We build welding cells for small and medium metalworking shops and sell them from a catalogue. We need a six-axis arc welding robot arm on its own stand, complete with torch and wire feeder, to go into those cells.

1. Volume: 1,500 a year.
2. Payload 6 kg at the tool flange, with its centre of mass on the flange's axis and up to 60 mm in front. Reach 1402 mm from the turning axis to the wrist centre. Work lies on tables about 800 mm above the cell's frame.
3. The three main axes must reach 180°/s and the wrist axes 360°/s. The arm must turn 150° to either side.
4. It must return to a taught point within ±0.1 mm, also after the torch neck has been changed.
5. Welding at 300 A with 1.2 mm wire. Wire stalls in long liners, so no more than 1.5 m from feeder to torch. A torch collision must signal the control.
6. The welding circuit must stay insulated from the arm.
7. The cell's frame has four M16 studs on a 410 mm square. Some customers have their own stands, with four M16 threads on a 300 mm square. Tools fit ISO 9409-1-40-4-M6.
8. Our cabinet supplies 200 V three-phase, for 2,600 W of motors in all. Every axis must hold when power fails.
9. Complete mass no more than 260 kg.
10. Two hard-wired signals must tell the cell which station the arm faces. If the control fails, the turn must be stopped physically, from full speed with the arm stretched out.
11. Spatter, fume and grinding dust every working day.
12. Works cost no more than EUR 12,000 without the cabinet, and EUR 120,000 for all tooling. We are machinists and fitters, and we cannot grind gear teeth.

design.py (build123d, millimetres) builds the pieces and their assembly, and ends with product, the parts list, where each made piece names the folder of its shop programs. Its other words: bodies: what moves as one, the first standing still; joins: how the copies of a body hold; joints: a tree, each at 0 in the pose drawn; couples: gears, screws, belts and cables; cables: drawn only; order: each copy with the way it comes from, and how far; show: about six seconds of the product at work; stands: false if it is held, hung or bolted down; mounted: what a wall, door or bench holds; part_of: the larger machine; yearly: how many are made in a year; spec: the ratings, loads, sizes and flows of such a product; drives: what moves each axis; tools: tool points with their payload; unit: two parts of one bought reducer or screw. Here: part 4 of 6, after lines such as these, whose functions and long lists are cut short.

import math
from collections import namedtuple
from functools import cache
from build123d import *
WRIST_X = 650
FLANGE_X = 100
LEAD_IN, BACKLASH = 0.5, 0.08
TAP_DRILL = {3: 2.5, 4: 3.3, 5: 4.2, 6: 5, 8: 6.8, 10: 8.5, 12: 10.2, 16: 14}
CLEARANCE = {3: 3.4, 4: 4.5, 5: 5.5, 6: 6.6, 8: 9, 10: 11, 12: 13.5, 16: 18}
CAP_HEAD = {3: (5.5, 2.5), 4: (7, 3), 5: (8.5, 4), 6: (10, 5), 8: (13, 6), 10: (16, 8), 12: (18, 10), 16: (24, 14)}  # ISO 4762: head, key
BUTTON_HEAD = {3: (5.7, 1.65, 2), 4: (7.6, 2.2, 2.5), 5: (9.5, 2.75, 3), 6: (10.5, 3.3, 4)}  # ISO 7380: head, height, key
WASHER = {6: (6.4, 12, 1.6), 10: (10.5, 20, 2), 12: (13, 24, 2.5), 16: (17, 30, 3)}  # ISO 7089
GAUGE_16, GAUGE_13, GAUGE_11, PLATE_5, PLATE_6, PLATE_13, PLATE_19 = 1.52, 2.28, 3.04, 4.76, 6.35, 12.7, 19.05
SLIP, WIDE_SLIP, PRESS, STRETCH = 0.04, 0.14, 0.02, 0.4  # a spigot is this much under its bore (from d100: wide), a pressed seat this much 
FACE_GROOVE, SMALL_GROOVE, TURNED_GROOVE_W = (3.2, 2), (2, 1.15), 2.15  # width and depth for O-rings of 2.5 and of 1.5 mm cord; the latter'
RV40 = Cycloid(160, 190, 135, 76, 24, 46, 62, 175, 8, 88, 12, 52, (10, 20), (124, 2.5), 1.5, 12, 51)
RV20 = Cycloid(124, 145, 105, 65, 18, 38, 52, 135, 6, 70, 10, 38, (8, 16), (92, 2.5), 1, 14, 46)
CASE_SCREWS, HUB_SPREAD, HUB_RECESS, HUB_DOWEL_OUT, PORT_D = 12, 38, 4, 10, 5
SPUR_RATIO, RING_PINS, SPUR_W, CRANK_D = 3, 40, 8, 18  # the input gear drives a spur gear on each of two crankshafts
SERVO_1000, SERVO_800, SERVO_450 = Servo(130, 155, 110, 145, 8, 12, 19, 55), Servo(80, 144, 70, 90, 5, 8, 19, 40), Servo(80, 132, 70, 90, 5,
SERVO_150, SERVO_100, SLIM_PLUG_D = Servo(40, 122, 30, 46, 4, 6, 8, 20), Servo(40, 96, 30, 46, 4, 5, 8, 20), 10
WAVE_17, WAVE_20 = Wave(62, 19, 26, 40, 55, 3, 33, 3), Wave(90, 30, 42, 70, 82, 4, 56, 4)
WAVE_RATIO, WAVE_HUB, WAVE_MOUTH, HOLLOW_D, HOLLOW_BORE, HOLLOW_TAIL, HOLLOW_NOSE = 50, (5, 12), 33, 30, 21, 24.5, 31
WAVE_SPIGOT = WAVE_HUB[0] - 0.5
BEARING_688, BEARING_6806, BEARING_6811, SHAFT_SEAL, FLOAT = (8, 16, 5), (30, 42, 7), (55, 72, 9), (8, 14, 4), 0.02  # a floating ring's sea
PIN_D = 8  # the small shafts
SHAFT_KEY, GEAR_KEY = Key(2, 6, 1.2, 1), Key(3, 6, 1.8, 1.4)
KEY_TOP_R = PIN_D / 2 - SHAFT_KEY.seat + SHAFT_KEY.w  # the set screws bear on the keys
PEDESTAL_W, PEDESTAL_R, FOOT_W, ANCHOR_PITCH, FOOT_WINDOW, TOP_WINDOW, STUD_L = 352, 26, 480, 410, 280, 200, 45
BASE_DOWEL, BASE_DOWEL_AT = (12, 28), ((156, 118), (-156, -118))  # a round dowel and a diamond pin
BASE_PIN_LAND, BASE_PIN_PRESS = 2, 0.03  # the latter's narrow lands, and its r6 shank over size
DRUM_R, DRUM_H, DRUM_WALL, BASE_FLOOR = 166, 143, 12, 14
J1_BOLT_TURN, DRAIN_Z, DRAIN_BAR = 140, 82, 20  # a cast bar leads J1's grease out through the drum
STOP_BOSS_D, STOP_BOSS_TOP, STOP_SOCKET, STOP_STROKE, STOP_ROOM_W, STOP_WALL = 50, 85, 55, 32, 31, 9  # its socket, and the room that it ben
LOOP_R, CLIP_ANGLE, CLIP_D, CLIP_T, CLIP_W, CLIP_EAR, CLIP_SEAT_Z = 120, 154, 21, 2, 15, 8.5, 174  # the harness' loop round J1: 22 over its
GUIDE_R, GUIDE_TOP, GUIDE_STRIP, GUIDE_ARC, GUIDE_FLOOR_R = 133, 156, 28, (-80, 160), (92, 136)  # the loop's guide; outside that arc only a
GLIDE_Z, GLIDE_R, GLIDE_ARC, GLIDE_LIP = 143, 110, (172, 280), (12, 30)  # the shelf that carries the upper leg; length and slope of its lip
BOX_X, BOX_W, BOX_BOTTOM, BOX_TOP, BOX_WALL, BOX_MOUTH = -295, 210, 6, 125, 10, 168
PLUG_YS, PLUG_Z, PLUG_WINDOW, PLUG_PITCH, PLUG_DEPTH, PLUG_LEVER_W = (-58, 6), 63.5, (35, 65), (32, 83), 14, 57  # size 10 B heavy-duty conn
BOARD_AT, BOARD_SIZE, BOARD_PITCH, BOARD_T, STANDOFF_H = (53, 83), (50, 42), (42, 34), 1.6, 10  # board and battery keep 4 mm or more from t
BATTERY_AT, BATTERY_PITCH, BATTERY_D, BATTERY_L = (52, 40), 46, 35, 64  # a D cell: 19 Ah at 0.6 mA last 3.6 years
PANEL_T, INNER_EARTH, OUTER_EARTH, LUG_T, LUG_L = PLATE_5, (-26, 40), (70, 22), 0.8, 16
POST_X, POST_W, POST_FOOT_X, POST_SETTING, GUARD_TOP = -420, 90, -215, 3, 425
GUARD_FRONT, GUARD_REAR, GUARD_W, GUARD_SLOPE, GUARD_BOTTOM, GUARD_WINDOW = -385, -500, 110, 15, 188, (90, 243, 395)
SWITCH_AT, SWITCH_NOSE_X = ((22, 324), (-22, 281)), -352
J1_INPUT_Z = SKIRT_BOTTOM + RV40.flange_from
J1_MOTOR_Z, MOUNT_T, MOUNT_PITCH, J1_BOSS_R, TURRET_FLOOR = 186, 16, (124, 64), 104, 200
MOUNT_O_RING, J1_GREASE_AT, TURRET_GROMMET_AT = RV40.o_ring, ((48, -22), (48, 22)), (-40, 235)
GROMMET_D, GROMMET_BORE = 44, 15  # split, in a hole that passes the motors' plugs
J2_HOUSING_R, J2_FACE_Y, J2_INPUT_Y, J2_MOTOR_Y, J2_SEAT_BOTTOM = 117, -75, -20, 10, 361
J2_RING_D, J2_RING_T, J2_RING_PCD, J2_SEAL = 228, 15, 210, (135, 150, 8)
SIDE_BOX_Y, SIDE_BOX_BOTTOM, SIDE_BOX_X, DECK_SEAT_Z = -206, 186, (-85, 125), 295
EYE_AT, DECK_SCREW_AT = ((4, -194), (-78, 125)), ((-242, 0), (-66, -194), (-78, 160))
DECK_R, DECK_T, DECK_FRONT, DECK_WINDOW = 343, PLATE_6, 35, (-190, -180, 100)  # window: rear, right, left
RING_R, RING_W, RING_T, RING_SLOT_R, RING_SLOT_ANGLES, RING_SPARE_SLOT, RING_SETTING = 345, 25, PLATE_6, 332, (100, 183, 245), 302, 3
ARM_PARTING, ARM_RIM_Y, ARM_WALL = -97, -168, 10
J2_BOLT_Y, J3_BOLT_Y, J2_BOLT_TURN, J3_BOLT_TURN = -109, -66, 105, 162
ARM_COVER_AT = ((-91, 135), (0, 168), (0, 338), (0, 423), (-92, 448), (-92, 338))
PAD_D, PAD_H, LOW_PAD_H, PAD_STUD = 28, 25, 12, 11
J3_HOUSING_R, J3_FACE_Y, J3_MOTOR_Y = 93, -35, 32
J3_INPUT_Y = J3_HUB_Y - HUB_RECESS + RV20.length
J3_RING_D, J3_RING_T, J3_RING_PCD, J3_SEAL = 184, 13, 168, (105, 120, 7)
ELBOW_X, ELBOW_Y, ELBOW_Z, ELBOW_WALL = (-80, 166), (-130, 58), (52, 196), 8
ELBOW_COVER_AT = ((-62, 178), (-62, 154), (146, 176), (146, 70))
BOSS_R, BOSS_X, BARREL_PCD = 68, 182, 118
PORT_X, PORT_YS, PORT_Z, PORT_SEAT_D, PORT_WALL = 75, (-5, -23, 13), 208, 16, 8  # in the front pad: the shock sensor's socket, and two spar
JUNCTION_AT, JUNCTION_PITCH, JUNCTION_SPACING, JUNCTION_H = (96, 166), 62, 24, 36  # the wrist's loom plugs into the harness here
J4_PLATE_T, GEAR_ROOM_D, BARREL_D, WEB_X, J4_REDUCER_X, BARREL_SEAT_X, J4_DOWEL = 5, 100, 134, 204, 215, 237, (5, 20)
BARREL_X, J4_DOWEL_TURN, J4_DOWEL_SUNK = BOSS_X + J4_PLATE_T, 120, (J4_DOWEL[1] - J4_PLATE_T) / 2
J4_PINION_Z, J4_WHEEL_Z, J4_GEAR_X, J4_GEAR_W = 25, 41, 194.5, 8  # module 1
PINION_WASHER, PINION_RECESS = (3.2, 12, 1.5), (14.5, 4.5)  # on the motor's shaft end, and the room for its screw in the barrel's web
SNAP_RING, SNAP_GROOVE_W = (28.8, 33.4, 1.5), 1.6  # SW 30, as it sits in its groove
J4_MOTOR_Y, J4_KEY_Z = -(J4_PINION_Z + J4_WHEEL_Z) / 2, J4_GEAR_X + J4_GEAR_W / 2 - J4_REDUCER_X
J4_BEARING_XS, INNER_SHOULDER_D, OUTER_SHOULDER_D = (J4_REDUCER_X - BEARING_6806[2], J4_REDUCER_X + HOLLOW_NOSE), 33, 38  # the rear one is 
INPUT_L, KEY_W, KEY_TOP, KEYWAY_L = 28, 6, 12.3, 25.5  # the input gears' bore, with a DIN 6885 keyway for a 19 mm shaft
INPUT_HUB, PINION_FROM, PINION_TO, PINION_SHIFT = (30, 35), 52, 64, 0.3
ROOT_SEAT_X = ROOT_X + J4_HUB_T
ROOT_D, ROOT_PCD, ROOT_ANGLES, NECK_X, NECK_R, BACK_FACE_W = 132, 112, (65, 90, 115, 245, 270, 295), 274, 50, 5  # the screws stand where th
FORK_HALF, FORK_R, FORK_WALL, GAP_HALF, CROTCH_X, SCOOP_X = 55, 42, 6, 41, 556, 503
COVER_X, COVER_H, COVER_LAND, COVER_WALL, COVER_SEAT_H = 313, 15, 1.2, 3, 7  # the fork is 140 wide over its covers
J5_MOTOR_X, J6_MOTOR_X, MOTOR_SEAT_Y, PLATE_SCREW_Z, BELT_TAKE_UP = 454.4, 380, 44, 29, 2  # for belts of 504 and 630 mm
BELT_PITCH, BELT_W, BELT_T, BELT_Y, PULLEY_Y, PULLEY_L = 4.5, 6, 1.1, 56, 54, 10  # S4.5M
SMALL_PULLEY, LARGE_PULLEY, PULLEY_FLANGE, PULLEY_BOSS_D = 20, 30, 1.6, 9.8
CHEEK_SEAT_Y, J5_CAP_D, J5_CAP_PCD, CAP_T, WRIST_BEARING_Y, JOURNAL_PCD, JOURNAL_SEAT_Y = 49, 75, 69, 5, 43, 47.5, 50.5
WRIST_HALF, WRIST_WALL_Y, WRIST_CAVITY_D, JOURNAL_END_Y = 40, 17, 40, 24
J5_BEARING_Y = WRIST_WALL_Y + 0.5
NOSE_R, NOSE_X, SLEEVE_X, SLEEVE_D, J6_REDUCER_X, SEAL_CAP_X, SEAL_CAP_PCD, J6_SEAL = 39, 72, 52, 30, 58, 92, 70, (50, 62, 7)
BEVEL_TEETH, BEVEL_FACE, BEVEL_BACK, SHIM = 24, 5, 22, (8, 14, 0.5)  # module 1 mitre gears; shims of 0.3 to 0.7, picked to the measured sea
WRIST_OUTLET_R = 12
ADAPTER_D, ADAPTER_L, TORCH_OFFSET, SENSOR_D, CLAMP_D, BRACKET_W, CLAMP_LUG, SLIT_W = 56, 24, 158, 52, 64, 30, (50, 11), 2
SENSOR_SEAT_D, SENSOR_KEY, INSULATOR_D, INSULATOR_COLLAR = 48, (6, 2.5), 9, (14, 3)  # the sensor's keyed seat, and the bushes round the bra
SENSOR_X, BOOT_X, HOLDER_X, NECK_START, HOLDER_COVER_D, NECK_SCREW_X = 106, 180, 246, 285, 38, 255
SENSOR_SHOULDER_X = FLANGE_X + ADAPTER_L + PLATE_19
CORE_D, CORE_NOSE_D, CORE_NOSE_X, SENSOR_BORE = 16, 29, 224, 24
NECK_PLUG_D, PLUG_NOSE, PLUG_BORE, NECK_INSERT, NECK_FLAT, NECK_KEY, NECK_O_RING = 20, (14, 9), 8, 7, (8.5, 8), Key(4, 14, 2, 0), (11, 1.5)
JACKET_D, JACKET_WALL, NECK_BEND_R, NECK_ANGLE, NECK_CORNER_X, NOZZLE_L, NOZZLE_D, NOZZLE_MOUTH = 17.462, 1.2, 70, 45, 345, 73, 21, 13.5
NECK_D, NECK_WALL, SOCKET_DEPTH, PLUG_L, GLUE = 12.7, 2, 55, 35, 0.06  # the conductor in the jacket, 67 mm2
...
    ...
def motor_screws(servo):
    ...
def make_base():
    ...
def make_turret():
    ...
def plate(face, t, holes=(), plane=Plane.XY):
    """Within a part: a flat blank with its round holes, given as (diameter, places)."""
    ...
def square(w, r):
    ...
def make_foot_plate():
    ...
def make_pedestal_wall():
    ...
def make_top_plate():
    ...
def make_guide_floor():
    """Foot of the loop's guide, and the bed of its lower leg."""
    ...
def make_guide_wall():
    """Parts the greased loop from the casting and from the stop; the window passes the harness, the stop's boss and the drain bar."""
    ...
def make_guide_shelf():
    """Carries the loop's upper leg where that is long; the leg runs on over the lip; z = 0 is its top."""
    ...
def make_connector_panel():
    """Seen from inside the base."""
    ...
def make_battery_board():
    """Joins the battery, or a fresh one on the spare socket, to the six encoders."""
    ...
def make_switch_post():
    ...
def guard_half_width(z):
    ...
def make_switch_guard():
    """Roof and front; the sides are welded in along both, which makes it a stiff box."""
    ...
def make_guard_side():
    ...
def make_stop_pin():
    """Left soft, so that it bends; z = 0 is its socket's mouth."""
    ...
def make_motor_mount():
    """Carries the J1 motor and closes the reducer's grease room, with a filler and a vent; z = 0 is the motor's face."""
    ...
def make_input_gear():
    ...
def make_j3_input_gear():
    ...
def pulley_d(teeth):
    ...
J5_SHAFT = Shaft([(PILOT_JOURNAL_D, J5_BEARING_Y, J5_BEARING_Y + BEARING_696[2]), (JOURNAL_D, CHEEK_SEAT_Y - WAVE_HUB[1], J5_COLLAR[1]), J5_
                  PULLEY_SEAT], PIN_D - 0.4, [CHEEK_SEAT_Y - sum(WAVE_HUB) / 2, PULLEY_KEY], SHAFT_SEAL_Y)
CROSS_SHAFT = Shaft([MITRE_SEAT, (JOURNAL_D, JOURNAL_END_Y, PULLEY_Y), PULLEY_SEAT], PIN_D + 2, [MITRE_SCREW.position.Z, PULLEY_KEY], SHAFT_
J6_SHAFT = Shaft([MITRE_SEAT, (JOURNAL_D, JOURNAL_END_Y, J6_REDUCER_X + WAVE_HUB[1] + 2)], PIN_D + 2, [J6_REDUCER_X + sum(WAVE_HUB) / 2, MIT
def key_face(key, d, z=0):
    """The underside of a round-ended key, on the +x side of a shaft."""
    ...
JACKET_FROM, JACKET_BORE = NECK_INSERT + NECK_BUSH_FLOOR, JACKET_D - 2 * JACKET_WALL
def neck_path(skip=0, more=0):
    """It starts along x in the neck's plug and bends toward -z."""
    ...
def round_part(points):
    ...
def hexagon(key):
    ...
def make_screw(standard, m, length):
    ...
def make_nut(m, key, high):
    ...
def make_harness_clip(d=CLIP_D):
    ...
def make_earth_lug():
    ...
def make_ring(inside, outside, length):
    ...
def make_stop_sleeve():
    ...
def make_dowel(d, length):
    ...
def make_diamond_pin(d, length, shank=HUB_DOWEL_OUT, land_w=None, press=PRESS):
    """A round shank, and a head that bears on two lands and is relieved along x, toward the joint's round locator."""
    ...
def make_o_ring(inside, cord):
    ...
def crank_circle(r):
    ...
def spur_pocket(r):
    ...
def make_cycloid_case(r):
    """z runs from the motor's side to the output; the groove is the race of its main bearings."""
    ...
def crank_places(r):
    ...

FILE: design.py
@cache
def make_cycloid_output(r):
    """The carrier, with a pocket for each spur gear; the cycloid discs and their pins are left out."""
    d, pocket, inner = r.shaft - SLIP, spur_pocket(r), crank_circle(r) + spur_pocket(r) + 1 - SLIP
    port, dowel = hub_ports(r, 0)
    with BuildPart() as part:
        revolve(turned([(INPUT_HUB[0] + 2, 0.5), (inner, 0.5), (inner, r.flange_from), (d + 10, r.flange_from), (d + 10, r.flange_to), (inner, r.flange_to),
                        (inner, r.case_to + 0.3), (d, r.case_to + 0.3), (d, r.length, 1), (INPUT_HUB[0] + 2, r.length)]), Axis.Z)
        sink(on_z(r.spur_at, crank_places(r)), [(0, SPUR_W + 0.5), (pocket, SPUR_W + 0.5), (pocket, -0.5), (CRANK_D + SLIP, -0.5), (CRANK_D + SLIP, 6 - r.spur_at), (0, 6 - r.spur_at)])
        tap(on_z(r.length, hub_bolts(r, 0)), r.out_m, 2 * r.out_m, through=True)
        bore(on_z(r.length, [port]), PORT_D, r.length - r.spur_at - SPUR_W)
        bore(on_z(r.length, [dowel]), r.dowel[0], r.dowel[1] - HUB_DOWEL_OUT + 0.5)
    return part.part


@cache
def make_cycloid_input(r):
    """A crankshaft with its spur gear; its eccentrics are left out."""
    with BuildPart() as part:
        extrude(Plane.XY.offset(r.spur_at) * gear(r.module, SPUR_RATIO * r.pinion, -PINION_SHIFT), SPUR_W, (0, 0, 1))
        extrude(Plane.XY.offset(r.spur_at) * disc(CRANK_D), 6.1 - r.spur_at)
    return part.part


def screw_heads(seats, m):
    """Within a bought part: the button heads of its own screws."""
    head, high, key = BUTTON_HEAD[m]
    add([s * lathed([(0, 0), (head, 0), (head, 0.15 * high), (0.5 * head, high), (0, high)]) for s in seats])
    for s in seats:
        extrude(s * Pos(0, 0, high) * hexagon(key), high / 2, -Plane(s).z_dir, mode=Mode.SUBTRACT)


@cache
def make_servo_stator(s):
    """z = 0 is its flange; behind the windings lie the brake and the encoder."""
    half, cap, head = s.frame / 2, 0.18 * s.length, CAP_HEAD[s.m][0]
    with BuildPart() as part:
        extrude(square(s.frame, 0.07 * s.frame), -s.flange)
        with BuildSketch(Plane.XY.offset(-s.flange)):
            add(square(s.frame, 0.07 * s.frame))
            for a in range(45, 360, 90):
                add(slot(polar(s.pcd / 2, a), polar(s.pcd, a), head + 0.35 * s.m), mode=Mode.SUBTRACT)
        extrude(amount=cap + s.flange - s.length)
        with BuildSketch(Plane.XY.offset(-s.length)):
            add(square(s.frame - 3, 0.07 * s.frame) if s == SERVO_1000 else outline([polar(half * 1.02, 22.5 + 45 * k) for k in range(8)]))
            for a in range(45, 360, 90) if s == SERVO_1000 else ():
                add(slot(polar(s.pcd / 2, a), polar(s.pcd, a), head + 0.35 * s.m), mode=Mode.SUBTRACT)
        extrude(amount=cap)
        extrude(disc(s.pilot - SLIP), 2.5)
        if s == SERVO_1000:  # the flange's seam, and the end cap's screws
            extrude(Plane.XY.offset(-s.flange) * square(s.frame + 2, 0).cut(square(s.frame - 2, 0)), -1, mode=Mode.SUBTRACT)
            for way in (-1, 1):
                screw_heads(on_y(way * (half - 1.5), [(u, cap / 2 - s.length) for u in (-0.2 * s.frame, 0.2 * s.frame)], way), 3)
        for z in (0.435, 0.885):  # keyed sockets: power with brake, encoder; the small motors' are slim, and their plugs pass the cable tube
            plug = Pos(0, -z * s.length) * (oblong(-0.14 * s.frame, 0.14 * s.frame, -0.065 * s.length, 0.065 * s.length, 1) if s.frame > 40 else disc(SLIM_PLUG_D))
            extrude(Plane.YZ.offset(half - 3) * plug, 3 + 0.12 * s.frame)
        sink(on_z(0, [(0, 0)]), [(0, 3), (s.shaft + 4, 3), (s.shaft + 4, -12), (0.55 * s.frame + 1, -12), (0.55 * s.frame + 1, 5 - s.length), (0, 5 - s.length)])
        bore(on_z(0, motor_screws(s)), CLEARANCE[s.m], s.flange)
        if s.frame > 40:
            sink(on_z(0, [(0, 0)]), [(s.pilot + 1.8, 0), (s.pilot + 6.2, 0), (s.pilot + 6.2, -1.2), (s.pilot + 1.8, -1.2)])
    return part.part


@cache
def make_servo_rotor(s):
    """Shaft, magnets, brake disc and encoder disc."""
    d, core, shoulder = s.shaft + 3, 0.55 * s.frame, s.reach - (INPUT_L - 1 if s.frame > 40 else J4_GEAR_W - 0.5 if s == SERVO_150 else PULLEY_L)
    steps = [p for z0, z1 in ((-0.92, -0.9), (-0.76, -0.7), (-0.58, -13 / s.length))
             for p in ((d, z0 * s.length), (core, z0 * s.length), (core, z1 * s.length), (d, z1 * s.length))]
    with BuildPart() as part:
        revolve(turned([(0, 6 - s.length), (d, 6 - s.length), *steps, (d, shoulder), (s.shaft, shoulder), (s.shaft, s.reach, 0.4), (0, s.reach)]), Axis.Z)
        if s.frame > 40:
            extrude(Plane.XY.offset(shoulder + 2) * oblong(6, KEY_TOP - 0.3, -KEY_W / 2, KEY_W / 2), INPUT_L - 5)
            tap(on_z(s.reach, [(0, 0)]), 6, 16, through=True)
        elif s == SERVO_150:
            extrude(Plane.XY.offset(shoulder + 0.5) * oblong(2, s.shaft / 2 + 1.2, -1.5, 1.5), 6.5)
            tap(on_z(s.reach, [(0, 0)]), 3, 8, through=True)
        else:
            extrude(key_face(SHAFT_KEY, s.shaft, shoulder + PULLEY_L / 2), SHAFT_KEY.w, (1, 0, 0))
    return part.part


@cache
def make_wave_case(w):
    """z runs from the input side to the output."""
    mouth, screws = (WAVE_MOUTH, WAVE_CASE_SCREWS) if w == WAVE_17 else (HOLLOW_D + 21, J4_CASE_SCREWS)
    with BuildPart() as part:
        revolve(turned([(mouth, 0), (w.d - SLIP, 0, 0.4), (w.d - SLIP, w.case, 0.4), (w.out_d + 1, w.case), (w.out_d + 1, WAVE_HUB[1]), (mouth, WAVE_HUB[1])]), Axis.Z)
        bore(on_z(w.case, screws), CLEARANCE[w.case_m], w.case)
        if w == WAVE_20:  # the lip that holds the rear bearing, and the grease port
            extrude(disc(mouth + 1).cut(disc(OUTER_SHOULDER_D)), 2)
            bore([Pos(0, 0, BARREL_X - J4_REDUCER_X) * J4_GREASE[1]], PORT_D, (BARREL_D - w.out_d) / 2)
    return part.part


@cache
def make_wave_output(w):
    hole, screws = (11, WAVE_OUT_SCREWS) if w == WAVE_17 else (INNER_SHOULDER_D + 2, J4_OUT_SCREWS)
    with BuildPart() as part:
        revolve(turned([(hole, WAVE_HUB[1] + 0.5), (w.out_d - SLIP, WAVE_HUB[1] + 0.5), (w.out_d - SLIP, w.length, 0.4), (hole, w.length)]), Axis.Z)
        tap(on_z(w.length, screws), w.out_m, 3.5 * w.out_m if w == WAVE_20 else 3 * w.out_m, through=True)
        if w == WAVE_20:
            bore(on_z(w.length, [(0, 0)]), BEARING_6806[1] + FLOAT, w.length - HOLLOW_NOSE + 0.5, lead=LEAD_IN)
    return part.part


@cache
def make_wave_generator(w):
    a, b = WAVE_HUB
    with BuildPart() as part:
        if w == WAVE_17:
            revolve(turned([(PIN_D - PRESS / 2, a), (WAVE_MOUTH - 1, a), (WAVE_MOUTH - 1, b), (PIN_D - PRESS / 2, b)]), Axis.Z)
            keyway(PIN_D, SHAFT_KEY, b)
        else:
            d, shoulder, end = HOLLOW_D + PRESS / 2, INNER_SHOULDER_D, HOLLOW_NOSE + BEARING_6806[2]
            revolve(turned([(HOLLOW_BORE, -HOLLOW_TAIL), (HOLLOW_D, -HOLLOW_TAIL, 0.4), (HOLLOW_D, -BEARING_6806[2]), (d, -BEARING_6806[2]), (d, 0), (shoulder, 0), (shoulder, a),
                            (HOLLOW_D + 20, a), (HOLLOW_D + 20, b), (shoulder, b), (shoulder, HOLLOW_NOSE), (d, HOLLOW_NOSE), (d, end, 0.4), (HOLLOW_BORE, end)]), Axis.Z)
            extrude(key_face(GEAR_KEY._replace(w=GEAR_KEY.w - PRESS), HOLLOW_D, J4_KEY_Z), GEAR_KEY.w, (1, 0, 0), mode=Mode.SUBTRACT)
            ring_groove(SNAP_RING[0], HOLLOW_D, J4_GEAR_X - J4_REDUCER_X - SNAP_GROOVE_W, SNAP_GROOVE_W)
    return part.part


@cache
def make_mitre_gear():
    """Module 1; z from the apex, a tooth on +x."""
    r, s = BEVEL_TEETH / 2, math.sqrt(0.5)
    near = 1 - BEVEL_FACE * s / r
    spot = lambda h, across, f: Vector(f * (r + h * s), f * across, f * (r - h * s))
    flank = ((-1.5, 1.0), (-0.6, 0.88), (0, 0.72), (0.5, 0.53), (1, 0.29))  # height over the pitch cone, half thickness
    tooth = Solid.make_loft([Wire.make_polygon([*(spot(h, w, f) for h, w in flank), *(spot(h, -w, f) for h, w in flank[::-1])]) for f in (1, near)], True)
    heel, toe = spot(-1.25, 0, 1), spot(-1.25, 0, near)
    with BuildPart() as part:
        revolve(turned([(PIN_D, toe.Z + 0.6), (2 * toe.X - 1.2, toe.Z + 0.6), (2 * toe.X, toe.Z), (2 * heel.X, heel.Z), (18, heel.Z + 2.1), (18, BEVEL_BACK),
                        (PIN_D, BEVEL_BACK)]), Axis.Z)
        add([Rot(0, 0, 360 * k / BEVEL_TEETH) * tooth for k in range(BEVEL_TEETH)])
        keyway(PIN_D, SHAFT_KEY, BEVEL_BACK)
        tap([MITRE_SCREW], 3, 7, through=True)
    return part.part


@cache
def make_belt(teeth, span):
    """From the driven pulley at the origin back to the motor's; its teeth are left off."""
    wheels = [(0, 0, pulley_d(teeth) / 2), (-span, 0, pulley_d(SMALL_PULLEY) / 2)]
    with BuildPart() as part:
        extrude(wrap(wheels, BELT_T).cut(wrap(wheels, 0.02)), BELT_W)
    return part.part


@cache
def make_stop_pad(high=PAD_H):
    return round_part([(0, -PAD_STUD), (8, -PAD_STUD, 0.6), (8, 0), (PAD_D, 0), (PAD_D, high, -2.5), (0, high)])


@cache
def make_eye_bolt():
    """DIN 580 M10."""
    with BuildPart() as part:
        revolve(turned([(0, -17), (10, -17, 0.6), (10, 0), (25, 0), (24, 6), (14, 10), (0, 10)]), Axis.Z)
        with Locations((0, 0, 23)):
            Torus(17.5, 5, rotation=(0, 90, 0))
    return part.part


@cache
def make_lamp():
    return round_part([(0, -14), (12, -14, 0.6), (12, 0), (28, 0), (28, 7), (25, 8), (24, 27, -9), (0, 27)])


@cache
def make_sensor_socket():
    """With the lead's plug and its coupling nut."""
    return round_part([(0, -PORT_WALL - 2), (12, -PORT_WALL - 2, 0.6), (12, 0), (15, 0), (15, 4), (12, 4), (12, 8), (14.5, 8, 0.5), (14.5, 20, 0.5), (12, 20), (11, 34), (7, 44), (0, 44)])


@cache
def make_port_plug():
    with BuildPart() as part:
        revolve(turned([(0, -PORT_WALL), (12, -PORT_WALL, 0.6), (12, 0), (15, 0), (15, 14, 1), (0, 14)]), Axis.Z)
        extrude(Plane.XY.offset(14) * hexagon(6), -5, mode=Mode.SUBTRACT)
    return part.part


@cache
def make_grommet():
    d = GROMMET_D
    return round_part([(GROMMET_BORE, -ELBOW_WALL), (d + STRETCH, -ELBOW_WALL, 0.8), (d + STRETCH, 0), (d + 7, 0), (d + 6, 3), (GROMMET_BORE, 3)])


@cache
def make_junction():
    """Two keyed sockets with their plugs, on one foot."""
    with BuildPart() as part:
        plate(outline([(*p, 4) for p in corners(JUNCTION_PITCH + 10, 20)]), 4, [(CLEARANCE[4], [(way * JUNCTION_PITCH / 2, 0) for way in (-1, 1)])])
        extrude([outline([(*p, 2) for p in corners(JUNCTION_SPACING - 4, 18, (way * JUNCTION_SPACING / 2, 0))]) for way in (-1, 1)], JUNCTION_H, (0, 0, 1))
    return part.part


@cache
def make_main_socket():
    """Bulkhead housing with its insert, locking levers and the cable's hood; z out of the panel."""
    with BuildPart() as part:
        extrude(outline([(*p, 4) for p in corners(93, 43.5)]), 4)
        extrude(outline([(*p, 4) for p in corners(72, 40)]), 28)
        extrude(Plane.XY.offset(28) * outline([(*p, 6) for p in corners(73, 42)]), 46, taper=4)
        extrude(Plane.XY.offset(74) * disc(30), 16)
        extrude(outline([(*p, 3) for p in corners(PLUG_WINDOW[1] - 2, PLUG_WINDOW[0] - 2)]), -PLUG_DEPTH)
        extrude([Plane.XY.offset(14) * outline([(*p, 3) for p in corners(22, PLUG_LEVER_W, (way * 25, 0))]) for way in (-1, 1)], 24, (0, 0, 1))
        bore(on_z(4, corners(*PLUG_PITCH[::-1])), CLEARANCE[4], 4)
    return part.part


@cache
def make_battery():
    with BuildPart() as part:
        plate(slot((-BATTERY_PITCH / 2, 0), (BATTERY_PITCH / 2, 0), 10), 2, [(CLEARANCE[4], [(way * BATTERY_PITCH / 2, 0) for way in (-1, 1)])])
        extrude(disc(BATTERY_D), BATTERY_L)
    return part.part


@cache
def make_zone_switch():
    """z out of the post."""
    with BuildPart() as part:
        extrude(oblong(-20, 20, -32, 32, 3), 40)
        extrude(disc(30), SWITCH_NOSE_X - POST_X)
        tap(on_z(0, [(0, -24), (0, 24)], -1), 5, 12, through=True)
    return part.part


@cache
def make_feeder_frame():
    """Motor and gear case, two driven and two pressing rolls with their arms and knobs, the wire guides and its feet."""
    (rear, front), (_, far), mid = FEEDER_X, FEEDER_Y, sum(FEEDER_X) / 2
    with BuildPart() as part:
        extrude(side(far) * oblong(rear + 3, front - 3, FEEDER_LIFT, FEEDER_H - 4, 6), 26)
        extrude(Plane.XY.offset(FEEDER_LIFT) * oblong(rear, front, FEEDER_Y[0], far, 3), 12)
        extrude([Plane.XY.offset(FEEDER_BASE_T) * disc(22, p) for p in FEEDER_FOOT_AT], FEEDER_LIFT - FEEDER_BASE_T, (0, 0, 1))
        for x in (mid - 30, mid + 30):
            extrude([side(2) * disc(40, (x, WIRE_Z + dz)) for dz in (-20.5, 20.5)], 20, (0, -1, 0))
        for x0, x1 in ((rear + 3, rear + 39), (front - 39, front - 3)):
            extrude(side(2) * oblong(x0, x1, WIRE_Z - 16, FEEDER_H - 4, 3), 26)
        add(seat((0, WIRE_Y, WIRE_Z), (1, 0, 0)) * round_part([(2, rear - 42), (20, rear - 42, 1), (20, rear - 32, 1), (16, rear - 32), (16, rear - 29), (24, rear - 29, 1),
            (24, rear - 23), (20, rear - 22), (20, rear - 20), (24, rear - 19), (24, rear - 12, 1), (14, rear - 12), (14, rear + 5), (2, rear + 5)]))
        add(seat((0, WIRE_Y, WIRE_Z), (1, 0, 0)) * round_part([(2, front - 5), (24, front - 5), (24, front + 22), (36, front + 22),
            (36, front + 46, 2), (2, front + 46)]))
        extrude(Plane.YZ.offset(front + 26) * oblong(WIRE_Y - 26, WIRE_Y + 6, WIRE_Z - 36, WIRE_Z, 3), 16)
        extrude(side(far + 62) * oblong(mid - 45, mid + 62, 60, FEEDER_H - 14, 22), 62)
        add(seat((mid + 40, far + 36, FEEDER_H - 4), (1, 0, 0)) * round_part([(0, 0), (70, 0), (70, 126, -4), (0, 126)]))
        add([Pos(x, WIRE_Y, FEEDER_H - 4) * round_part([(0, 0), (10, 0), (10, 5), (24, 5), (24, 40, 2), (0, 40)]) for x in KNOB_XS])
        bore(on_x(front + 46, [(WIRE_Y, WIRE_Z)]), SLEEVE_PIN, 30)
        bore(FEEDER_FEET, 4, 10)
    return part.part


@cache
def make_feeder_base():
    """Keeps the live frame off the robot: the heads of the frame's screws lie sunk, clear of the shelf."""
    with BuildPart() as part:
        plate(oblong(*FEEDER_BASE_X, *FEEDER_Y, 4), FEEDER_BASE_T, [(CLEARANCE[5], FEEDER_SCREWS), (CLEARANCE[4], FEEDER_FOOT_AT)])
        bore(on_z(0, FEEDER_FOOT_AT, -1), 9, FEEDER_BASE_T - FEEDER_BASE_WEB)
    return part.part


@cache
def make_feeder_cover():
    (rear, front), (near, _), low = FEEDER_X, FEEDER_Y, FEEDER_LIFT + 12
    with BuildPart() as part:
        extrude(side(2) * oblong(rear, front, low, FEEDER_H, 4), 2 - near)
        fillet(part.faces().sort_by(Axis.Y)[0].edges(), 3)
        extrude(side(2) * oblong(rear + 2.5, front - 2.5, low, FEEDER_H - 2.5), -near - 1, mode=Mode.SUBTRACT)
        extrude(Plane.YZ.offset(rear - 1) * slot((WIRE_Y, WIRE_Z), (10, WIRE_Z), 25), front - rear + 2, mode=Mode.SUBTRACT)
        for x in KNOB_XS:
            bore(on_z(FEEDER_H, [(x, WIRE_Y)]), 10.1, 4)
            extrude(side(near - 2) * oblong(x - 15, x + 15, low + 2, low + 26, 2), -3)  # hinges
            extrude(Plane.YZ.offset(x) * disc(6, (near - 2.5, low + 14)), 15, both=True)
            screw_heads(on_y(near - 2, corners(18, 15, (x, low + 14))), 3)
        add(Pos(sum(KNOB_XS) / 2, WIRE_Y - 14, FEEDER_H) * round_part([(0, 0), (14, 0), (14, 5, -3), (0, 5)]))  # catch
    return part.part


@cache
def make_cable_sleeve():
    return round_part([(LINER_BORE, -26), (SLEEVE_PIN, -26, 1), (SLEEVE_PIN, 0), (22, 0), (22, 12), (48, 12, -4), (48, 128), (42, 156, -6), (LINER_BORE, 156)])


@cache
def make_gas_valve():
    with BuildPart() as part:
        plate(oblong(-20, 20, -14, 14, 2), 4, [(CLEARANCE[4], [(way * VALVE_PITCH / 2, 0) for way in (-1, 1)])])
        extrude(oblong(-10, 10, -14, 14, 2), 22)
        extrude(Plane.XY.offset(22) * square(20, 4), 30)
        extrude(side(0) * disc(12, (0, 12)), 30, both=True)
    return part.part


@cache
def make_shock_sensor():
    """The housing, in which a sprung spherical seat works the switch; z from the wrist centre."""
    w, high = SENSOR_KEY
    with BuildPart() as part:
        revolve(turned([(SENSOR_BORE, SENSOR_X), (SENSOR_SEAT_D, SENSOR_X, 2), (SENSOR_SEAT_D, SENSOR_SHOULDER_X), (SENSOR_D, SENSOR_SHOULDER_X), (SENSOR_D, BOOT_X),
                        (SENSOR_BORE, BOOT_X)]), Axis.Z)
        extrude(side(-SENSOR_SEAT_D / 2 - high) * slot((0, SENSOR_SHOULDER_X - 14), (0, SENSOR_SHOULDER_X - 5), w), high + 1, (0, 1, 0))
        sunk_heads(SENSOR_D, BOOT_X - 17, 5.5)
    return part.part


def sunk_heads(d, z, head):
    """Within a bought part: four of its own screws, sunk into its round."""
    seats = [Rot(0, 0, a) * seat((d / 2, 0, z), (1, 0, 0)) for a in range(30, 390, 90)]
    sink(seats, [(0, 0), (head + 0.7, 0), (head + 0.7, -2), (head, -2), (head, -0.8), (0, -0.8)])
    extrude([s * Pos(0, 0, -2) * hexagon(head / 2.2) for s in seats], 2, mode=Mode.SUBTRACT)


@cache
def make_sensor_insulator():
    """Sheathes the live core from end to end."""
    front = NECK_START - 2
    with BuildPart() as part:
        revolve(turned([(CORE_D, SENSOR_X), (SENSOR_BORE, SENSOR_X), (SENSOR_BORE, BOOT_X), (40, BOOT_X), (40, HOLDER_X), (HOLDER_COVER_D, HOLDER_X), (HOLDER_COVER_D, NECK_START, 2),
                        (NECK_BUSH_D + 0.1, NECK_START), (NECK_BUSH_D + 0.1, front), (CORE_NOSE_D, front), (CORE_NOSE_D, CORE_NOSE_X), (CORE_D, CORE_NOSE_X)]), Axis.Z)
        bore(lifted([NECK_SCREW], 5), 7, 7)
        sunk_heads(HOLDER_COVER_D, HOLDER_X + 5, 3.8)
    return part.part


@cache
def make_sensor_core():
    """Takes current, gas and wire from the cable's plug to the neck's keyed socket."""
    (nose, length), floor, front = PLUG_NOSE, NECK_START - SOCKET_DEPTH, NECK_START - 2
    step, key_r = floor + length, NECK_PLUG_D / 2 - NECK_KEY.seat + 0.3
    with BuildPart() as part:
        revolve(turned([(10, SENSOR_X), (CORE_D, SENSOR_X), (CORE_D, CORE_NOSE_X), (CORE_NOSE_D, CORE_NOSE_X), (CORE_NOSE_D, front), (NECK_BUSH_D, front, LEAD_IN),
                        (NECK_BUSH_D, PLUG_END - 0.5), (NECK_PLUG_D, PLUG_END - 1), (NECK_PLUG_D, step), (nose, step, 1), (nose, floor - 0.5), (10, floor - 0.5)]), Axis.Z)
        extrude(side(-key_r) * slot((0, step + 1), (0, step + NECK_KEY.length - 1), NECK_KEY.w), NECK_KEY.seat + 1, (0, -1, 0))
        tap([NECK_SCREW], 6, 7, through=True)
    return part.part


@cache
def make_screw_cap():
    return round_part([(0, -4), (7 + PRESS, -4, 0.4), (7 + PRESS, 0), (10, 0), (10, 1.5, -1), (0, 1.5)])


@cache
def make_bracket_bush():
    (collar, t), hole = INSULATOR_COLLAR, 6.2
    return round_part([(hole, 0.5 - PLATE_19), (INSULATOR_D - 0.1, 0.5 - PLATE_19), (INSULATOR_D - 0.1, 0), (collar, 0), (collar, t), (hole, t)])


@cache
def make_sensor_boot():
    a, b = BOOT_X, HOLDER_X
    return round_part([(40, a), (64, a, -3), (64, a + 28, -3), (55, a + 30), (55, a + 34), (62, a + 36, -3), (62, b - 10, -6), (44, b), (40, b)])


@cache
def make_cable_end():
    x = SENSOR_X
    return round_part([(LINER_BORE, x - 165), (27, x - 165), (27, x - 140), (33, x - 138), (33, x - 118), (30, x - 116), (34, x - 60), (34, x - 46), (28, x - 44),
                       (28, x - 16), (20, x - 14), (20, x), (10, x), (10, x + 15), (LINER_BORE, x + 15)])


@cache
def make_neck_sleeve():
    """Insulates the conductor from the jacket."""
    with BuildPart() as part:
        sweep(Plane.YZ.offset(NECK_INSERT) * disc(JACKET_BORE).cut(disc(NECK_D - STRETCH)), neck_path(NECK_INSERT))
    return part.part


@cache
def make_nozzle_bush():
    """Screws down on the jacket's end, and its skirt shields that end from spatter."""
    room, skirt, rim = JACKET_BORE + 0.1, JACKET_D + 0.1, JACKET_END - BUSH_SKIRT
    return round_part([(HOLDER_D, 0.5 - BUSH_RIM), (room, 0.5 - BUSH_RIM), (room, JACKET_END), (skirt, JACKET_END), (skirt, rim), (NOZZLE_D, rim, LEAD_IN), (NOZZLE_D, 0), (BUSH_D, 0),
                       (BUSH_D, BUSH_L, LEAD_IN), (HOLDER_D, BUSH_L)])


@cache
def make_contact_tip():
    return round_part([(1.3, -7), (6, -7, 0.5), (6, 0), (8, 0), (8, 22), (5, 31), (1.3, 31)])


# ================================================================ where things sit
def along_x(x, y=0):
    return on_x(x, [(y, 0)])[0]


def along_y(y, way=-1, at=(0, 0)):
    return on_y(y, [at], way)[0]


def down(z):
    return on_z(z, [(0, 0)], -1)[0]


J1_REDUCER, J2_REDUCER, J3_REDUCER = TURRET * down(J1_INPUT_Z), TURRET * along_y(J2_INPUT_Y, at=J2_AT), ELBOW * along_y(J3_INPUT_Y)
J1_MOUNT = TURRET * down(J1_MOTOR_Z) * Rot(0, 0, 180)
J1_MOTOR, J2_MOTOR, J3_MOTOR = J1_MOUNT * Rot(0, 0, -90), TURRET * along_y(J2_MOTOR_Y, at=J2_AT) * Rot(0, 0, -90), ELBOW * along_y(J3_MOTOR_Y) * Rot(0, 0, 180)
BIG_MOTORS = ((J1_MOTOR, SERVO_800), (J2_MOTOR, SERVO_1000), (J3_MOTOR, SERVO_450))
REDUCERS = (RV40, RV40, RV20)
CARRIERS = [BASE * down(J1_INPUT_Z) * Rot(0, 0, -J1_BOLT_TURN), ARM * along_y(J2_INPUT_Y) * Rot(0, 0, J2_BOLT_TURN), ARM * along_y(J3_INPUT_Y, at=J3_AT) * Rot(0, 0, J3_BOLT_TURN)]
HUBS, HUB_DOWELS = [BASE * J1_HUB, *(ARM * s for s in ARM_HUBS)], [BASE * J1_DOWEL * Rot(0, 0, J1_BOLT_TURN + 90), *(ARM * s for s in ARM_DOWELS)]
J4_DOWELS = [BARREL * s * Rot(0, 0, J4_DOWEL_TURN) for s in on_x(BOSS_X - J4_DOWEL_SUNK, BARREL_DOWELS)]
J4_MOTOR, J4_REDUCER = BARREL * along_x(BOSS_X, J4_MOTOR_Y) * Rot(0, 0, 180), BARREL * along_x(J4_REDUCER_X)
J5_MOTOR, J6_MOTOR = (FOREARM * along_y(way * MOTOR_SEAT_Y, way, (x, 0)) for x, way in WRIST_MOTORS)
J5_AXIS, CROSS_AXIS, J6_AXIS = FORK * along_y(0, 1), WRIST * along_y(0), WRIST * along_x(0)
J5_REDUCER, J6_REDUCER = FORK * along_y(CHEEK_SEAT_Y), WRIST * along_x(J6_REDUCER_X)
J6_INPUT, J4_INPUT = J6_AXIS * Rot(0, 0, 180 / BEVEL_TEETH), Rot(0, 0, 180 / J4_WHEEL_Z)  # turned by half a tooth
PANEL = BASE * along_x(BOX_X - PANEL_T)
BOARD = PANEL * Pos(*BOARD_AT, STANDOFF_H)
SOCKETS = [BASE * seat((BOX_X - PANEL_T, y, PLUG_Z), (-1, 0, 0), (0, 0, 1)) for y in PLUG_YS]
CLIPS = [BASE * BASE_CLIP * Pos(0, 0, GAUGE_16), TURRET * TURRET_CLIP]
EARTH_LUGS = [PANEL * Pos(*INNER_EARTH, PANEL_T) * Rot(0, 0, 90), PANEL * Pos(*OUTER_EARTH) * Rot(180, 0, 180)]
GUARD_SIDES = [BASE * Pos(GUARD_REAR, way * guard_half_width(GUARD_BOTTOM), GUARD_BOTTOM) * Rot(90
    + way * GUARD_SLOPE, 0, 0) * Pos(0, 0, min(way, 0) * GAUGE_13) for way in (1, -1)]
DECK = TURRET * Pos(0, 0, DECK_SEAT_Z)
RING = DECK * Pos(0, 0, DECK_T)

J2_RING, J3_RING = TURRET * along_y(J2_FACE_Y, at=J2_AT), ELBOW * along_y(J3_FACE_Y)
CLAMPS = [*(TURRET * c for c in TURRET_CLAMPS), *(ARM * c for c in ARM_CLAMPS), *(ELBOW * c for c in ELBOW_CLAMPS)]
FORK_COVERS = [FORK * along_y(way * FORK_HALF, way) for way in (1, -1)]
MOTOR_PULLEYS = [m * Pos(0, 0, PULLEY_Y - MOTOR_SEAT_Y) for m in (J5_MOTOR, J6_MOTOR)]
J5_PULLEY, J6_PULLEY = (a * Pos(0, 0, PULLEY_Y + PULLEY_L) * Rot(180, 0, 0) for a in (J5_AXIS, CROSS_AXIS))
FLANGE = TOOL * along_x(FLANGE_X)
BRACKET = FLANGE * Pos(0, 0, ADAPTER_L)
TORCH = TOOL * Pos(0, 0, TORCH_OFFSET) * along_x(0)
NECK, NECK_PLUG = TOOL * Pos(PLUG_END - NECK_INSERT, 0, TORCH_OFFSET), TORCH * Pos(0, 0, NECK_START - SOCKET_DEPTH)
NOZZLE = TOOL * Pos(NECK_CORNER_X, 0, TORCH_OFFSET) * Rot(0, NECK_ANGLE, 0) * along_x(NECK_REACH - NOZZLE_L)
SLEEVE = FEEDER * Pos(FEEDER_X[1] + 46, WIRE_Y, WIRE_Z) * along_x(0)
# the bearings in the wrist's grease are open, and pass it on to both reducers; those in the dry belt rooms are sealed
PILOT_BEARING, BELT_BEARINGS = J5_AXIS * Pos(0, 0, J5_BEARING_Y), [a * Pos(0, 0, CHEEK_SEAT_Y) for a in (J5_AXIS, CROSS_AXIS)]
SMALL_BEARINGS = [CROSS_AXIS * Pos(0, 0, JOURNAL_END_Y), J6_AXIS * Pos(0, 0, JOURNAL_END_Y), J6_AXIS * Pos(0, 0, J6_REDUCER_X + WAVE_SPIGOT - BEARING_688[2])]
J4_PINION = J4_MOTOR * Pos(0, 0, J4_GEAR_X - BOSS_X)
MITRE_GEARS = [CROSS_AXIS, J6_INPUT]
WRIST_BEARING = CROSS_AXIS * Pos(0, 0, WRIST_BEARING_Y)
J4_BEARINGS = [BARREL * along_x(x) for x in J4_BEARING_XS]
SHAFTS = ((J5_AXIS, J5_SHAFT), (CROSS_AXIS, CROSS_SHAFT), (J6_INPUT, J6_SHAFT))
JUNCTION = ELBOW * along_y(ELBOW_Y[1] - ELBOW_WALL, at=JUNCTION_AT)
SENSOR_SOCKET = ELBOW * ELBOW_PORTS[0]
BUSH_SEATS = [BRACKET * s for s in on_z(PLATE_19, TOOL_SCREWS)]


def within(frame, seats, by=0):
    return [frame * s for s in lifted(seats, by)]


def behind(motor, servo):
    return within(motor, on_z(-servo.flange, motor_screws(servo), -1))


def gear_seat(motor, servo):
    return motor * Pos(0, 0, servo.reach + 1 - INPUT_L)


def cranks(k):
    """The two crankshafts of reducer k, each turned into mesh with the input gear."""
    r, carrier = REDUCERS[k - 1], CARRIERS[k - 1]
    pinion = (carrier.inverse() * BIG_MOTORS[k - 1][0]).orientation.Z
    return [carrier * Pos(*p) * Rot(0, 0, a + 180 + 180 / (SPUR_RATIO * r.pinion) + (a - pinion) / SPUR_RATIO) for p, a in zip(crank_places(r), (90, 270))]


CAP, BUTTON, SET = "ISO4762", "ISO7380", "ISO4026"
# Hub, case and root screws are class 12.9. The hub bolts get 105 N m (M12) and 60 N m (M10): 155 MPa under their washers, on castings aged to T6.
# Every screw gets medium thread locker; plugs, and screws whose holes open into grease, get sealant on thread and seat.
SCREWS = {  # name: standard, thread, length, the seats of their heads
    "Base bolt": (CAP, 16, 40, within(BASE, BASE_BOLTS, WASHER[16][2])),
    "J1 hub bolt": (CAP, 12, 35, within(BASE, J1_HUB_BOLTS)),
    "Panel screw": (CAP, 5, 12, within(BASE, PANEL_SCREWS, PANEL_T)),
    "Socket screw": (CAP, 4, 8, within(PANEL, on_z(-4, PLUG_SCREWS, -1))),
    "Board screw": (CAP, 3, 8, within(BOARD, on_z(BOARD_T, corners(*BOARD_PITCH)))),
    "Battery screw": (CAP, 4, 6, within(PANEL, on_z(PANEL_T + 2, BATTERY_SCREWS))),
    "Earth screw": (CAP, 4, 5, lifted(EARTH_LUGS, LUG_T)),
    "Clip screw": (CAP, 5, 10, lifted(CLIPS, CLIP_T)),
    "Guide screw": (BUTTON, 5, 10, within(BASE, GUIDE_SCREWS, GAUGE_16)),
    "Post screw": (CAP, 8, 20, within(BASE, POST_SCREWS, PLATE_6)),
    "Switch screw": (CAP, 5, 16, within(BASE, on_x(POST_X - PLATE_6, SWITCH_SCREWS, -1))),
    "Guard screw": (BUTTON, 5, 8, within(BASE, GUARD_SCREWS)),
    "Mount screw": (CAP, 5, 16, within(TURRET, MOUNT_SCREWS, MOUNT_T - 6)),
    "J1 case screw": (CAP, 8, 40, within(TURRET, J1_CASE_SCREWS, RV40.flange_to - RV40.flange_from)),
    "J1 motor screw": (CAP, 5, 14, behind(J1_MOTOR, SERVO_800)),
    "Gear screw": (CAP, 6, 50, [gear_seat(m, s) * Pos(0, 0, PINION_TO) for m, s in BIG_MOTORS]),
    "J2 case screw": (CAP, 8, 40, within(TURRET, J2_CASE_SCREWS, RV40.flange_to - RV40.flange_from)),
    "J2 ring screw": (CAP, 5, 16, within(TURRET, J2_RING_SCREWS, J2_RING_T - 6)),
    "J2 motor screw": (CAP, 8, 25, behind(J2_MOTOR, SERVO_1000)),
    "Turret cover screw": (CAP, 5, 10, within(TURRET, SIDE_COVER_SCREWS, GAUGE_11)),
    "Well cover screw": (BUTTON, 4, 8, within(TURRET, WELL_SCREWS, GAUGE_16)),
    "Deck screw": (CAP, 8, 16, within(DECK, on_z(DECK_T, DECK_SCREW_AT))),
    "Ring screw": (CAP, 5, 12, within(RING, on_z(RING_T, RING_SCREWS))),
    "Clamp screw": (CAP, 4, 10, lifted(clamp_screws(CLAMPS), GAUGE_11)),
    "J2 hub bolt": (CAP, 12, 35, within(ARM, J2_HUB_BOLTS, WASHER[12][2])),
    "J3 hub bolt": (CAP, 10, 30, within(ARM, J3_HUB_BOLTS, WASHER[10][2])),
    "Arm cover screw": (BUTTON, 5, 10, within(ARM, on_y(ARM_RIM_Y, ARM_COVER_AT), GAUGE_11)),
    "Grease plug": (SET, 6, 8, [*within(ARM, ARM_GREASE), *within(BARREL * along_x(BARREL_X), J4_GREASE, -0.5), *lifted([ELBOW * J3_GREASE, TURRET * J2_GREASE], -1),
                                *within(J1_MOUNT, on_z(0, J1_GREASE_AT, -1))]),
    "J3 case screw": (CAP, 6, 30, within(ELBOW, J3_CASE_SCREWS, RV20.flange_to - RV20.flange_from)),
    "J3 ring screw": (CAP, 4, 16, within(ELBOW, J3_RING_SCREWS, J3_RING_T - 5)),
    "J3 motor screw": (CAP, 5, 16, behind(J3_MOTOR, SERVO_450)),
    "Elbow cover screw": (BUTTON, 5, 10, within(ELBOW, on_y(ELBOW_Y[0], ELBOW_COVER_AT), GAUGE_11)),
    "J4 motor screw": (CAP, 4, 10, behind(J4_MOTOR, SERVO_150)),
    "Pinion screw": (CAP, 3, 8, lifted([J4_PINION], J4_GEAR_W + PINION_WASHER[2])),
    "J4 case screw": (CAP, 4, 40, within(J4_REDUCER, on_z(WAVE_20.case, J4_CASE_SCREWS))),
    "Barrel screw": (CAP, 5, 65, within(BARREL, on_x(BARREL_SEAT_X, BARREL_SCREWS))),
    "Root screw": (CAP, 4, 20, within(FOREARM, on_x(ROOT_SEAT_X, J4_OUT_SCREWS))),
    "Forearm screw": (CAP, 5, 16, within(FOREARM, on_x(NECK_X, ROOT_SCREWS))),
    "Junction screw": (CAP, 4, 10, within(ELBOW, on_y(ELBOW_Y[1] - ELBOW_WALL, JUNCTION_SCREWS), 4)),
    "Wrist motor screw": (CAP, 4, 10, behind(J5_MOTOR, SERVO_100) + behind(J6_MOTOR, SERVO_100)),
    "Plate screw": (CAP, 4, 12, within(FOREARM, PLATE_SCREWS, PLATE_5)),
    "Pulley screw": (SET, 3, 6, [p * seat((KEY_TOP_R + 6, 0, PULLEY_L / 2), (1, 0, 0)) for p in (*MOTOR_PULLEYS, J5_PULLEY, J6_PULLEY)]),
    "Mitre screw": (SET, 3, 4, [g * seat((KEY_TOP_R + 4, 0, MITRE_SCREW.position.Z), (1, 0, 0)) for g in MITRE_GEARS]),
    "J5 case screw": (CAP, 3, 22, within(J5_REDUCER, on_z(WAVE_17.case, WAVE_CASE_SCREWS))),
    "J5 cap screw": (CAP, 3, 12, within(FOREARM, J5_CAP_SCREWS, CAP_T)),
    "J5 hub screw": (CAP, 3, 12, within(WRIST, on_y(WRIST_WALL_Y, WAVE_OUT_SCREWS))),
    "Journal screw": (CAP, 3, 16, within(CROSS_AXIS, on_z(JOURNAL_SEAT_Y, JOURNAL_SCREWS))),
    "Fork cover screw": (CAP, 4, 12, [c * s for c in FORK_COVERS for s in on_z(COVER_SEAT_H, [(x - WRIST_X, z) for x, z in COVER_SCREWS])]),
    "J6 case screw": (CAP, 3, 35, within(J6_REDUCER, on_z(WAVE_17.case, WAVE_CASE_SCREWS))),
    "Seal cap screw": (CAP, 3, 16, within(WRIST, on_x(NOSE_X + 10, SEAL_CAP_SCREWS))),
    "Flange screw": (CAP, 3, 16, within(FLANGE, on_z(-7, WAVE_OUT_SCREWS))),
    "Bracket screw": (CAP, 6, 55, lifted(BUSH_SEATS, INSULATOR_COLLAR[1] + WASHER[6][2])),
    "Collar screw": (CAP, 6, 20, [BRACKET * COLLAR_SCREW]),
    "Neck screw": (SET, 6, 6, [TORCH * seat((0, NECK_FLAT[0] + 6, NECK_SCREW_X), (0, 1, 0))]),
    "Shelf screw": (CAP, 6, 12, within(FEEDER, SHELF_SCREWS)),
    "Hook screw": (BUTTON, 4, 8, within(FEEDER, HOOK_SCREWS, GAUGE_11)),
    "Feeder screw": (CAP, 5, 12, within(FEEDER, on_z(FEEDER_BASE_T, FEEDER_SCREWS))),
    "Feeder foot screw": (BUTTON, 4, 10, within(FEEDER, FEEDER_FEET, FEEDER_BASE_WEB)),
    "Lead clip screw": (CAP, 5, 8, within(FEEDER, [LEAD_CLIP], CLIP_T)),
    "Valve screw": (CAP, 4, 8, within(FEEDER, on_z(4, VALVE_SCREWS))),
    "Drain plug": (SET, 10, 10, within(BASE, [J1_DRAIN], -2)),
    "Wrist filler plug": (SET, 8, 8, within(WRIST, [WRIST_FILLER], -0.5)),
    "Wrist outlet plug": (SET, 4, 5, [J5_AXIS * Pos(-WRIST_OUTLET_R, 0, CHEEK_SEAT_Y + CAP_T - 0.5), FLANGE * Pos(0, 0, -5.5)]),
}


def screws(name):
    standard, m, length, seats = SCREWS[name]
    return [s * make_screw(standard, m, length) for s in seats]


if __name__ == "__main__":
    assembly = Compound(children=[
        # pedestal and base
        Location() * make_foot_plate(),  # Foot plate-1
        *[s * round_part([(0, -STUD_L), (16, -STUD_L), (16, 0, 1), (0, 0)]) for s in lifted(ANCHORS, STUD_L - PLATE_19)],  # Anchor stud
        *[s * make_nut(16, 24, 14.8) for s in lifted(ANCHORS, WASHER[16][2])],  # Anchor nut
        *[s * make_ring(*WASHER[16]) for s in ANCHORS + within(BASE, BASE_BOLTS)],  # Foot washer
        *[Pos(0, 0, PLATE_19) * Rot(0, 0, a) * make_pedestal_wall() for a in (0, 180)],  # Pedestal wall
        BASE * Pos(0, 0, -PLATE_19) * make_top_plate(),  # Top plate-1
        BASE * make_base(),  # Base-1
        BASE * BASE_PINS[0] * make_dowel(*BASE_DOWEL),  # Base dowel-1
        BASE * BASE_PINS[1] * make_diamond_pin(*BASE_DOWEL, BASE_DOWEL[1] / 2, BASE_PIN_LAND, BASE_PIN_PRESS),  # Base diamond pin-1
        BASE * J1_STOP * make_stop_pin(),  # Stop pin-1
        BASE * J1_STOP * Pos(0, 0, DRUM_H - STOP_BOSS_TOP) * make_stop_sleeve(),  # Stop sleeve-1
        BASE * Pos(0, 0, BASE_FLOOR) * make_guide_floor(),  # Guide floor-1
        BASE * Pos(0, 0, GUIDE_BED) * Rot(0, 0, GUIDE_ARC[0]) * make_guide_wall(),  # Guide wall-1
        BASE * Pos(0, 0, GLIDE_Z) * Rot(0, 0, GLIDE_ARC[0]) * make_guide_shelf(),  # Guide shelf-1
        *[c * make_harness_clip() for c in CLIPS],  # Harness clip
        PANEL * make_connector_panel(),  # Connector panel-1
        *[s * make_main_socket() for s in SOCKETS],  # Main socket
        *[PANEL * Pos(*p) * make_ring(3, TAP_DRILL[5], STANDOFF_H) for p in corners(*BOARD_PITCH, BOARD_AT)],  # Standoff
        BOARD * make_battery_board(),  # Battery board-1
        PANEL * Pos(*BATTERY_AT, PANEL_T) * make_battery(),  # Battery-1
        *[s * make_earth_lug() for s in EARTH_LUGS],  # Earth lug
        BASE * make_switch_post(),  # Switch post-1
        *[s * make_zone_switch() for s in within(BASE, on_x(POST_X, SWITCH_AT))],  # Zone switch
        BASE * make_switch_guard(),  # Switch guard-1
        *[s * make_guard_side() for s in GUARD_SIDES],  # Guard side
        # J1, J2 and J3
        *[r * make_cycloid_case(RV40) for r in (J1_REDUCER, J2_REDUCER)],  # Large reducer case
        *[c * make_cycloid_output(RV40) for c in CARRIERS[:2]],  # Large reducer output
        *[c * make_cycloid_input(RV40) for c in cranks(1) + cranks(2)],  # Large reducer input
        *[r * Pos(0, 0, 10) * make_o_ring(RV40.body - 3.2, 2) for r in (J1_REDUCER, J2_REDUCER)],  # Large O-ring
        J3_REDUCER * make_cycloid_case(RV20),  # Small reducer case-1
        CARRIERS[2] * make_cycloid_output(RV20),  # Small reducer output-1
        *[c * make_cycloid_input(RV20) for c in cranks(3)],  # Small reducer input
        *[s * make_o_ring(*RV40.o_ring) for s in lifted(HUBS[:2], -FACE_GROOVE[1] / 2)],  # Hub O-ring
        HUBS[2] * Pos(0, 0, -FACE_GROOVE[1] / 2) * make_o_ring(*RV20.o_ring),  # J3 hub O-ring-1
        *[s * make_diamond_pin(*RV40.dowel) for s in lifted(HUB_DOWELS[:2], -HUB_DOWEL_OUT)],  # Hub dowel
        HUB_DOWELS[2] * Pos(0, 0, -HUB_DOWEL_OUT) * make_diamond_pin(*RV20.dowel),  # J3 hub dowel-1
        J3_REDUCER * Pos(0, 0, 10) * make_o_ring(RV20.body - 3.2, 2),  # Small O-ring-1
        J1_MOTOR * make_servo_stator(SERVO_800),  # J1 motor-1
        J1_MOTOR * make_servo_rotor(SERVO_800),  # J1 rotor-1
        J2_MOTOR * make_servo_stator(SERVO_1000),  # J2 motor-1
        J2_MOTOR * make_servo_rotor(SERVO_1000),  # J2 rotor-1
        J3_MOTOR * make_servo_stator(SERVO_450),  # J3 motor-1
        J3_MOTOR * make_servo_rotor(SERVO_450),  # J3 rotor-1
        *[m * Pos(0, 0, -0.6) * make_o_ring(SERVO_800.pilot + 2.5, 1.5) for m in (J1_MOTOR, J3_MOTOR)],  # Motor O-ring
        J2_MOTOR * Pos(0, 0, -0.6) * make_o_ring(SERVO_1000.pilot + 2.5, 1.5),  # J2 motor O-ring-1
        *[gear_seat(m, s) * make_input_gear() for m, s in BIG_MOTORS[:2]],  # Input gear
        gear_seat(*BIG_MOTORS[2]) * make_j3_input_gear(),  # J3 input gear-1
        # turret
        TURRET * make_turret(),  # Turret-1
        J1_MOUNT * make_motor_mount(),  # Motor mount-1
        J1_MOUNT * Pos(0, 0, FACE_GROOVE[1] / 2) * make_o_ring(*MOUNT_O_RING),  # Mount O-ring-1
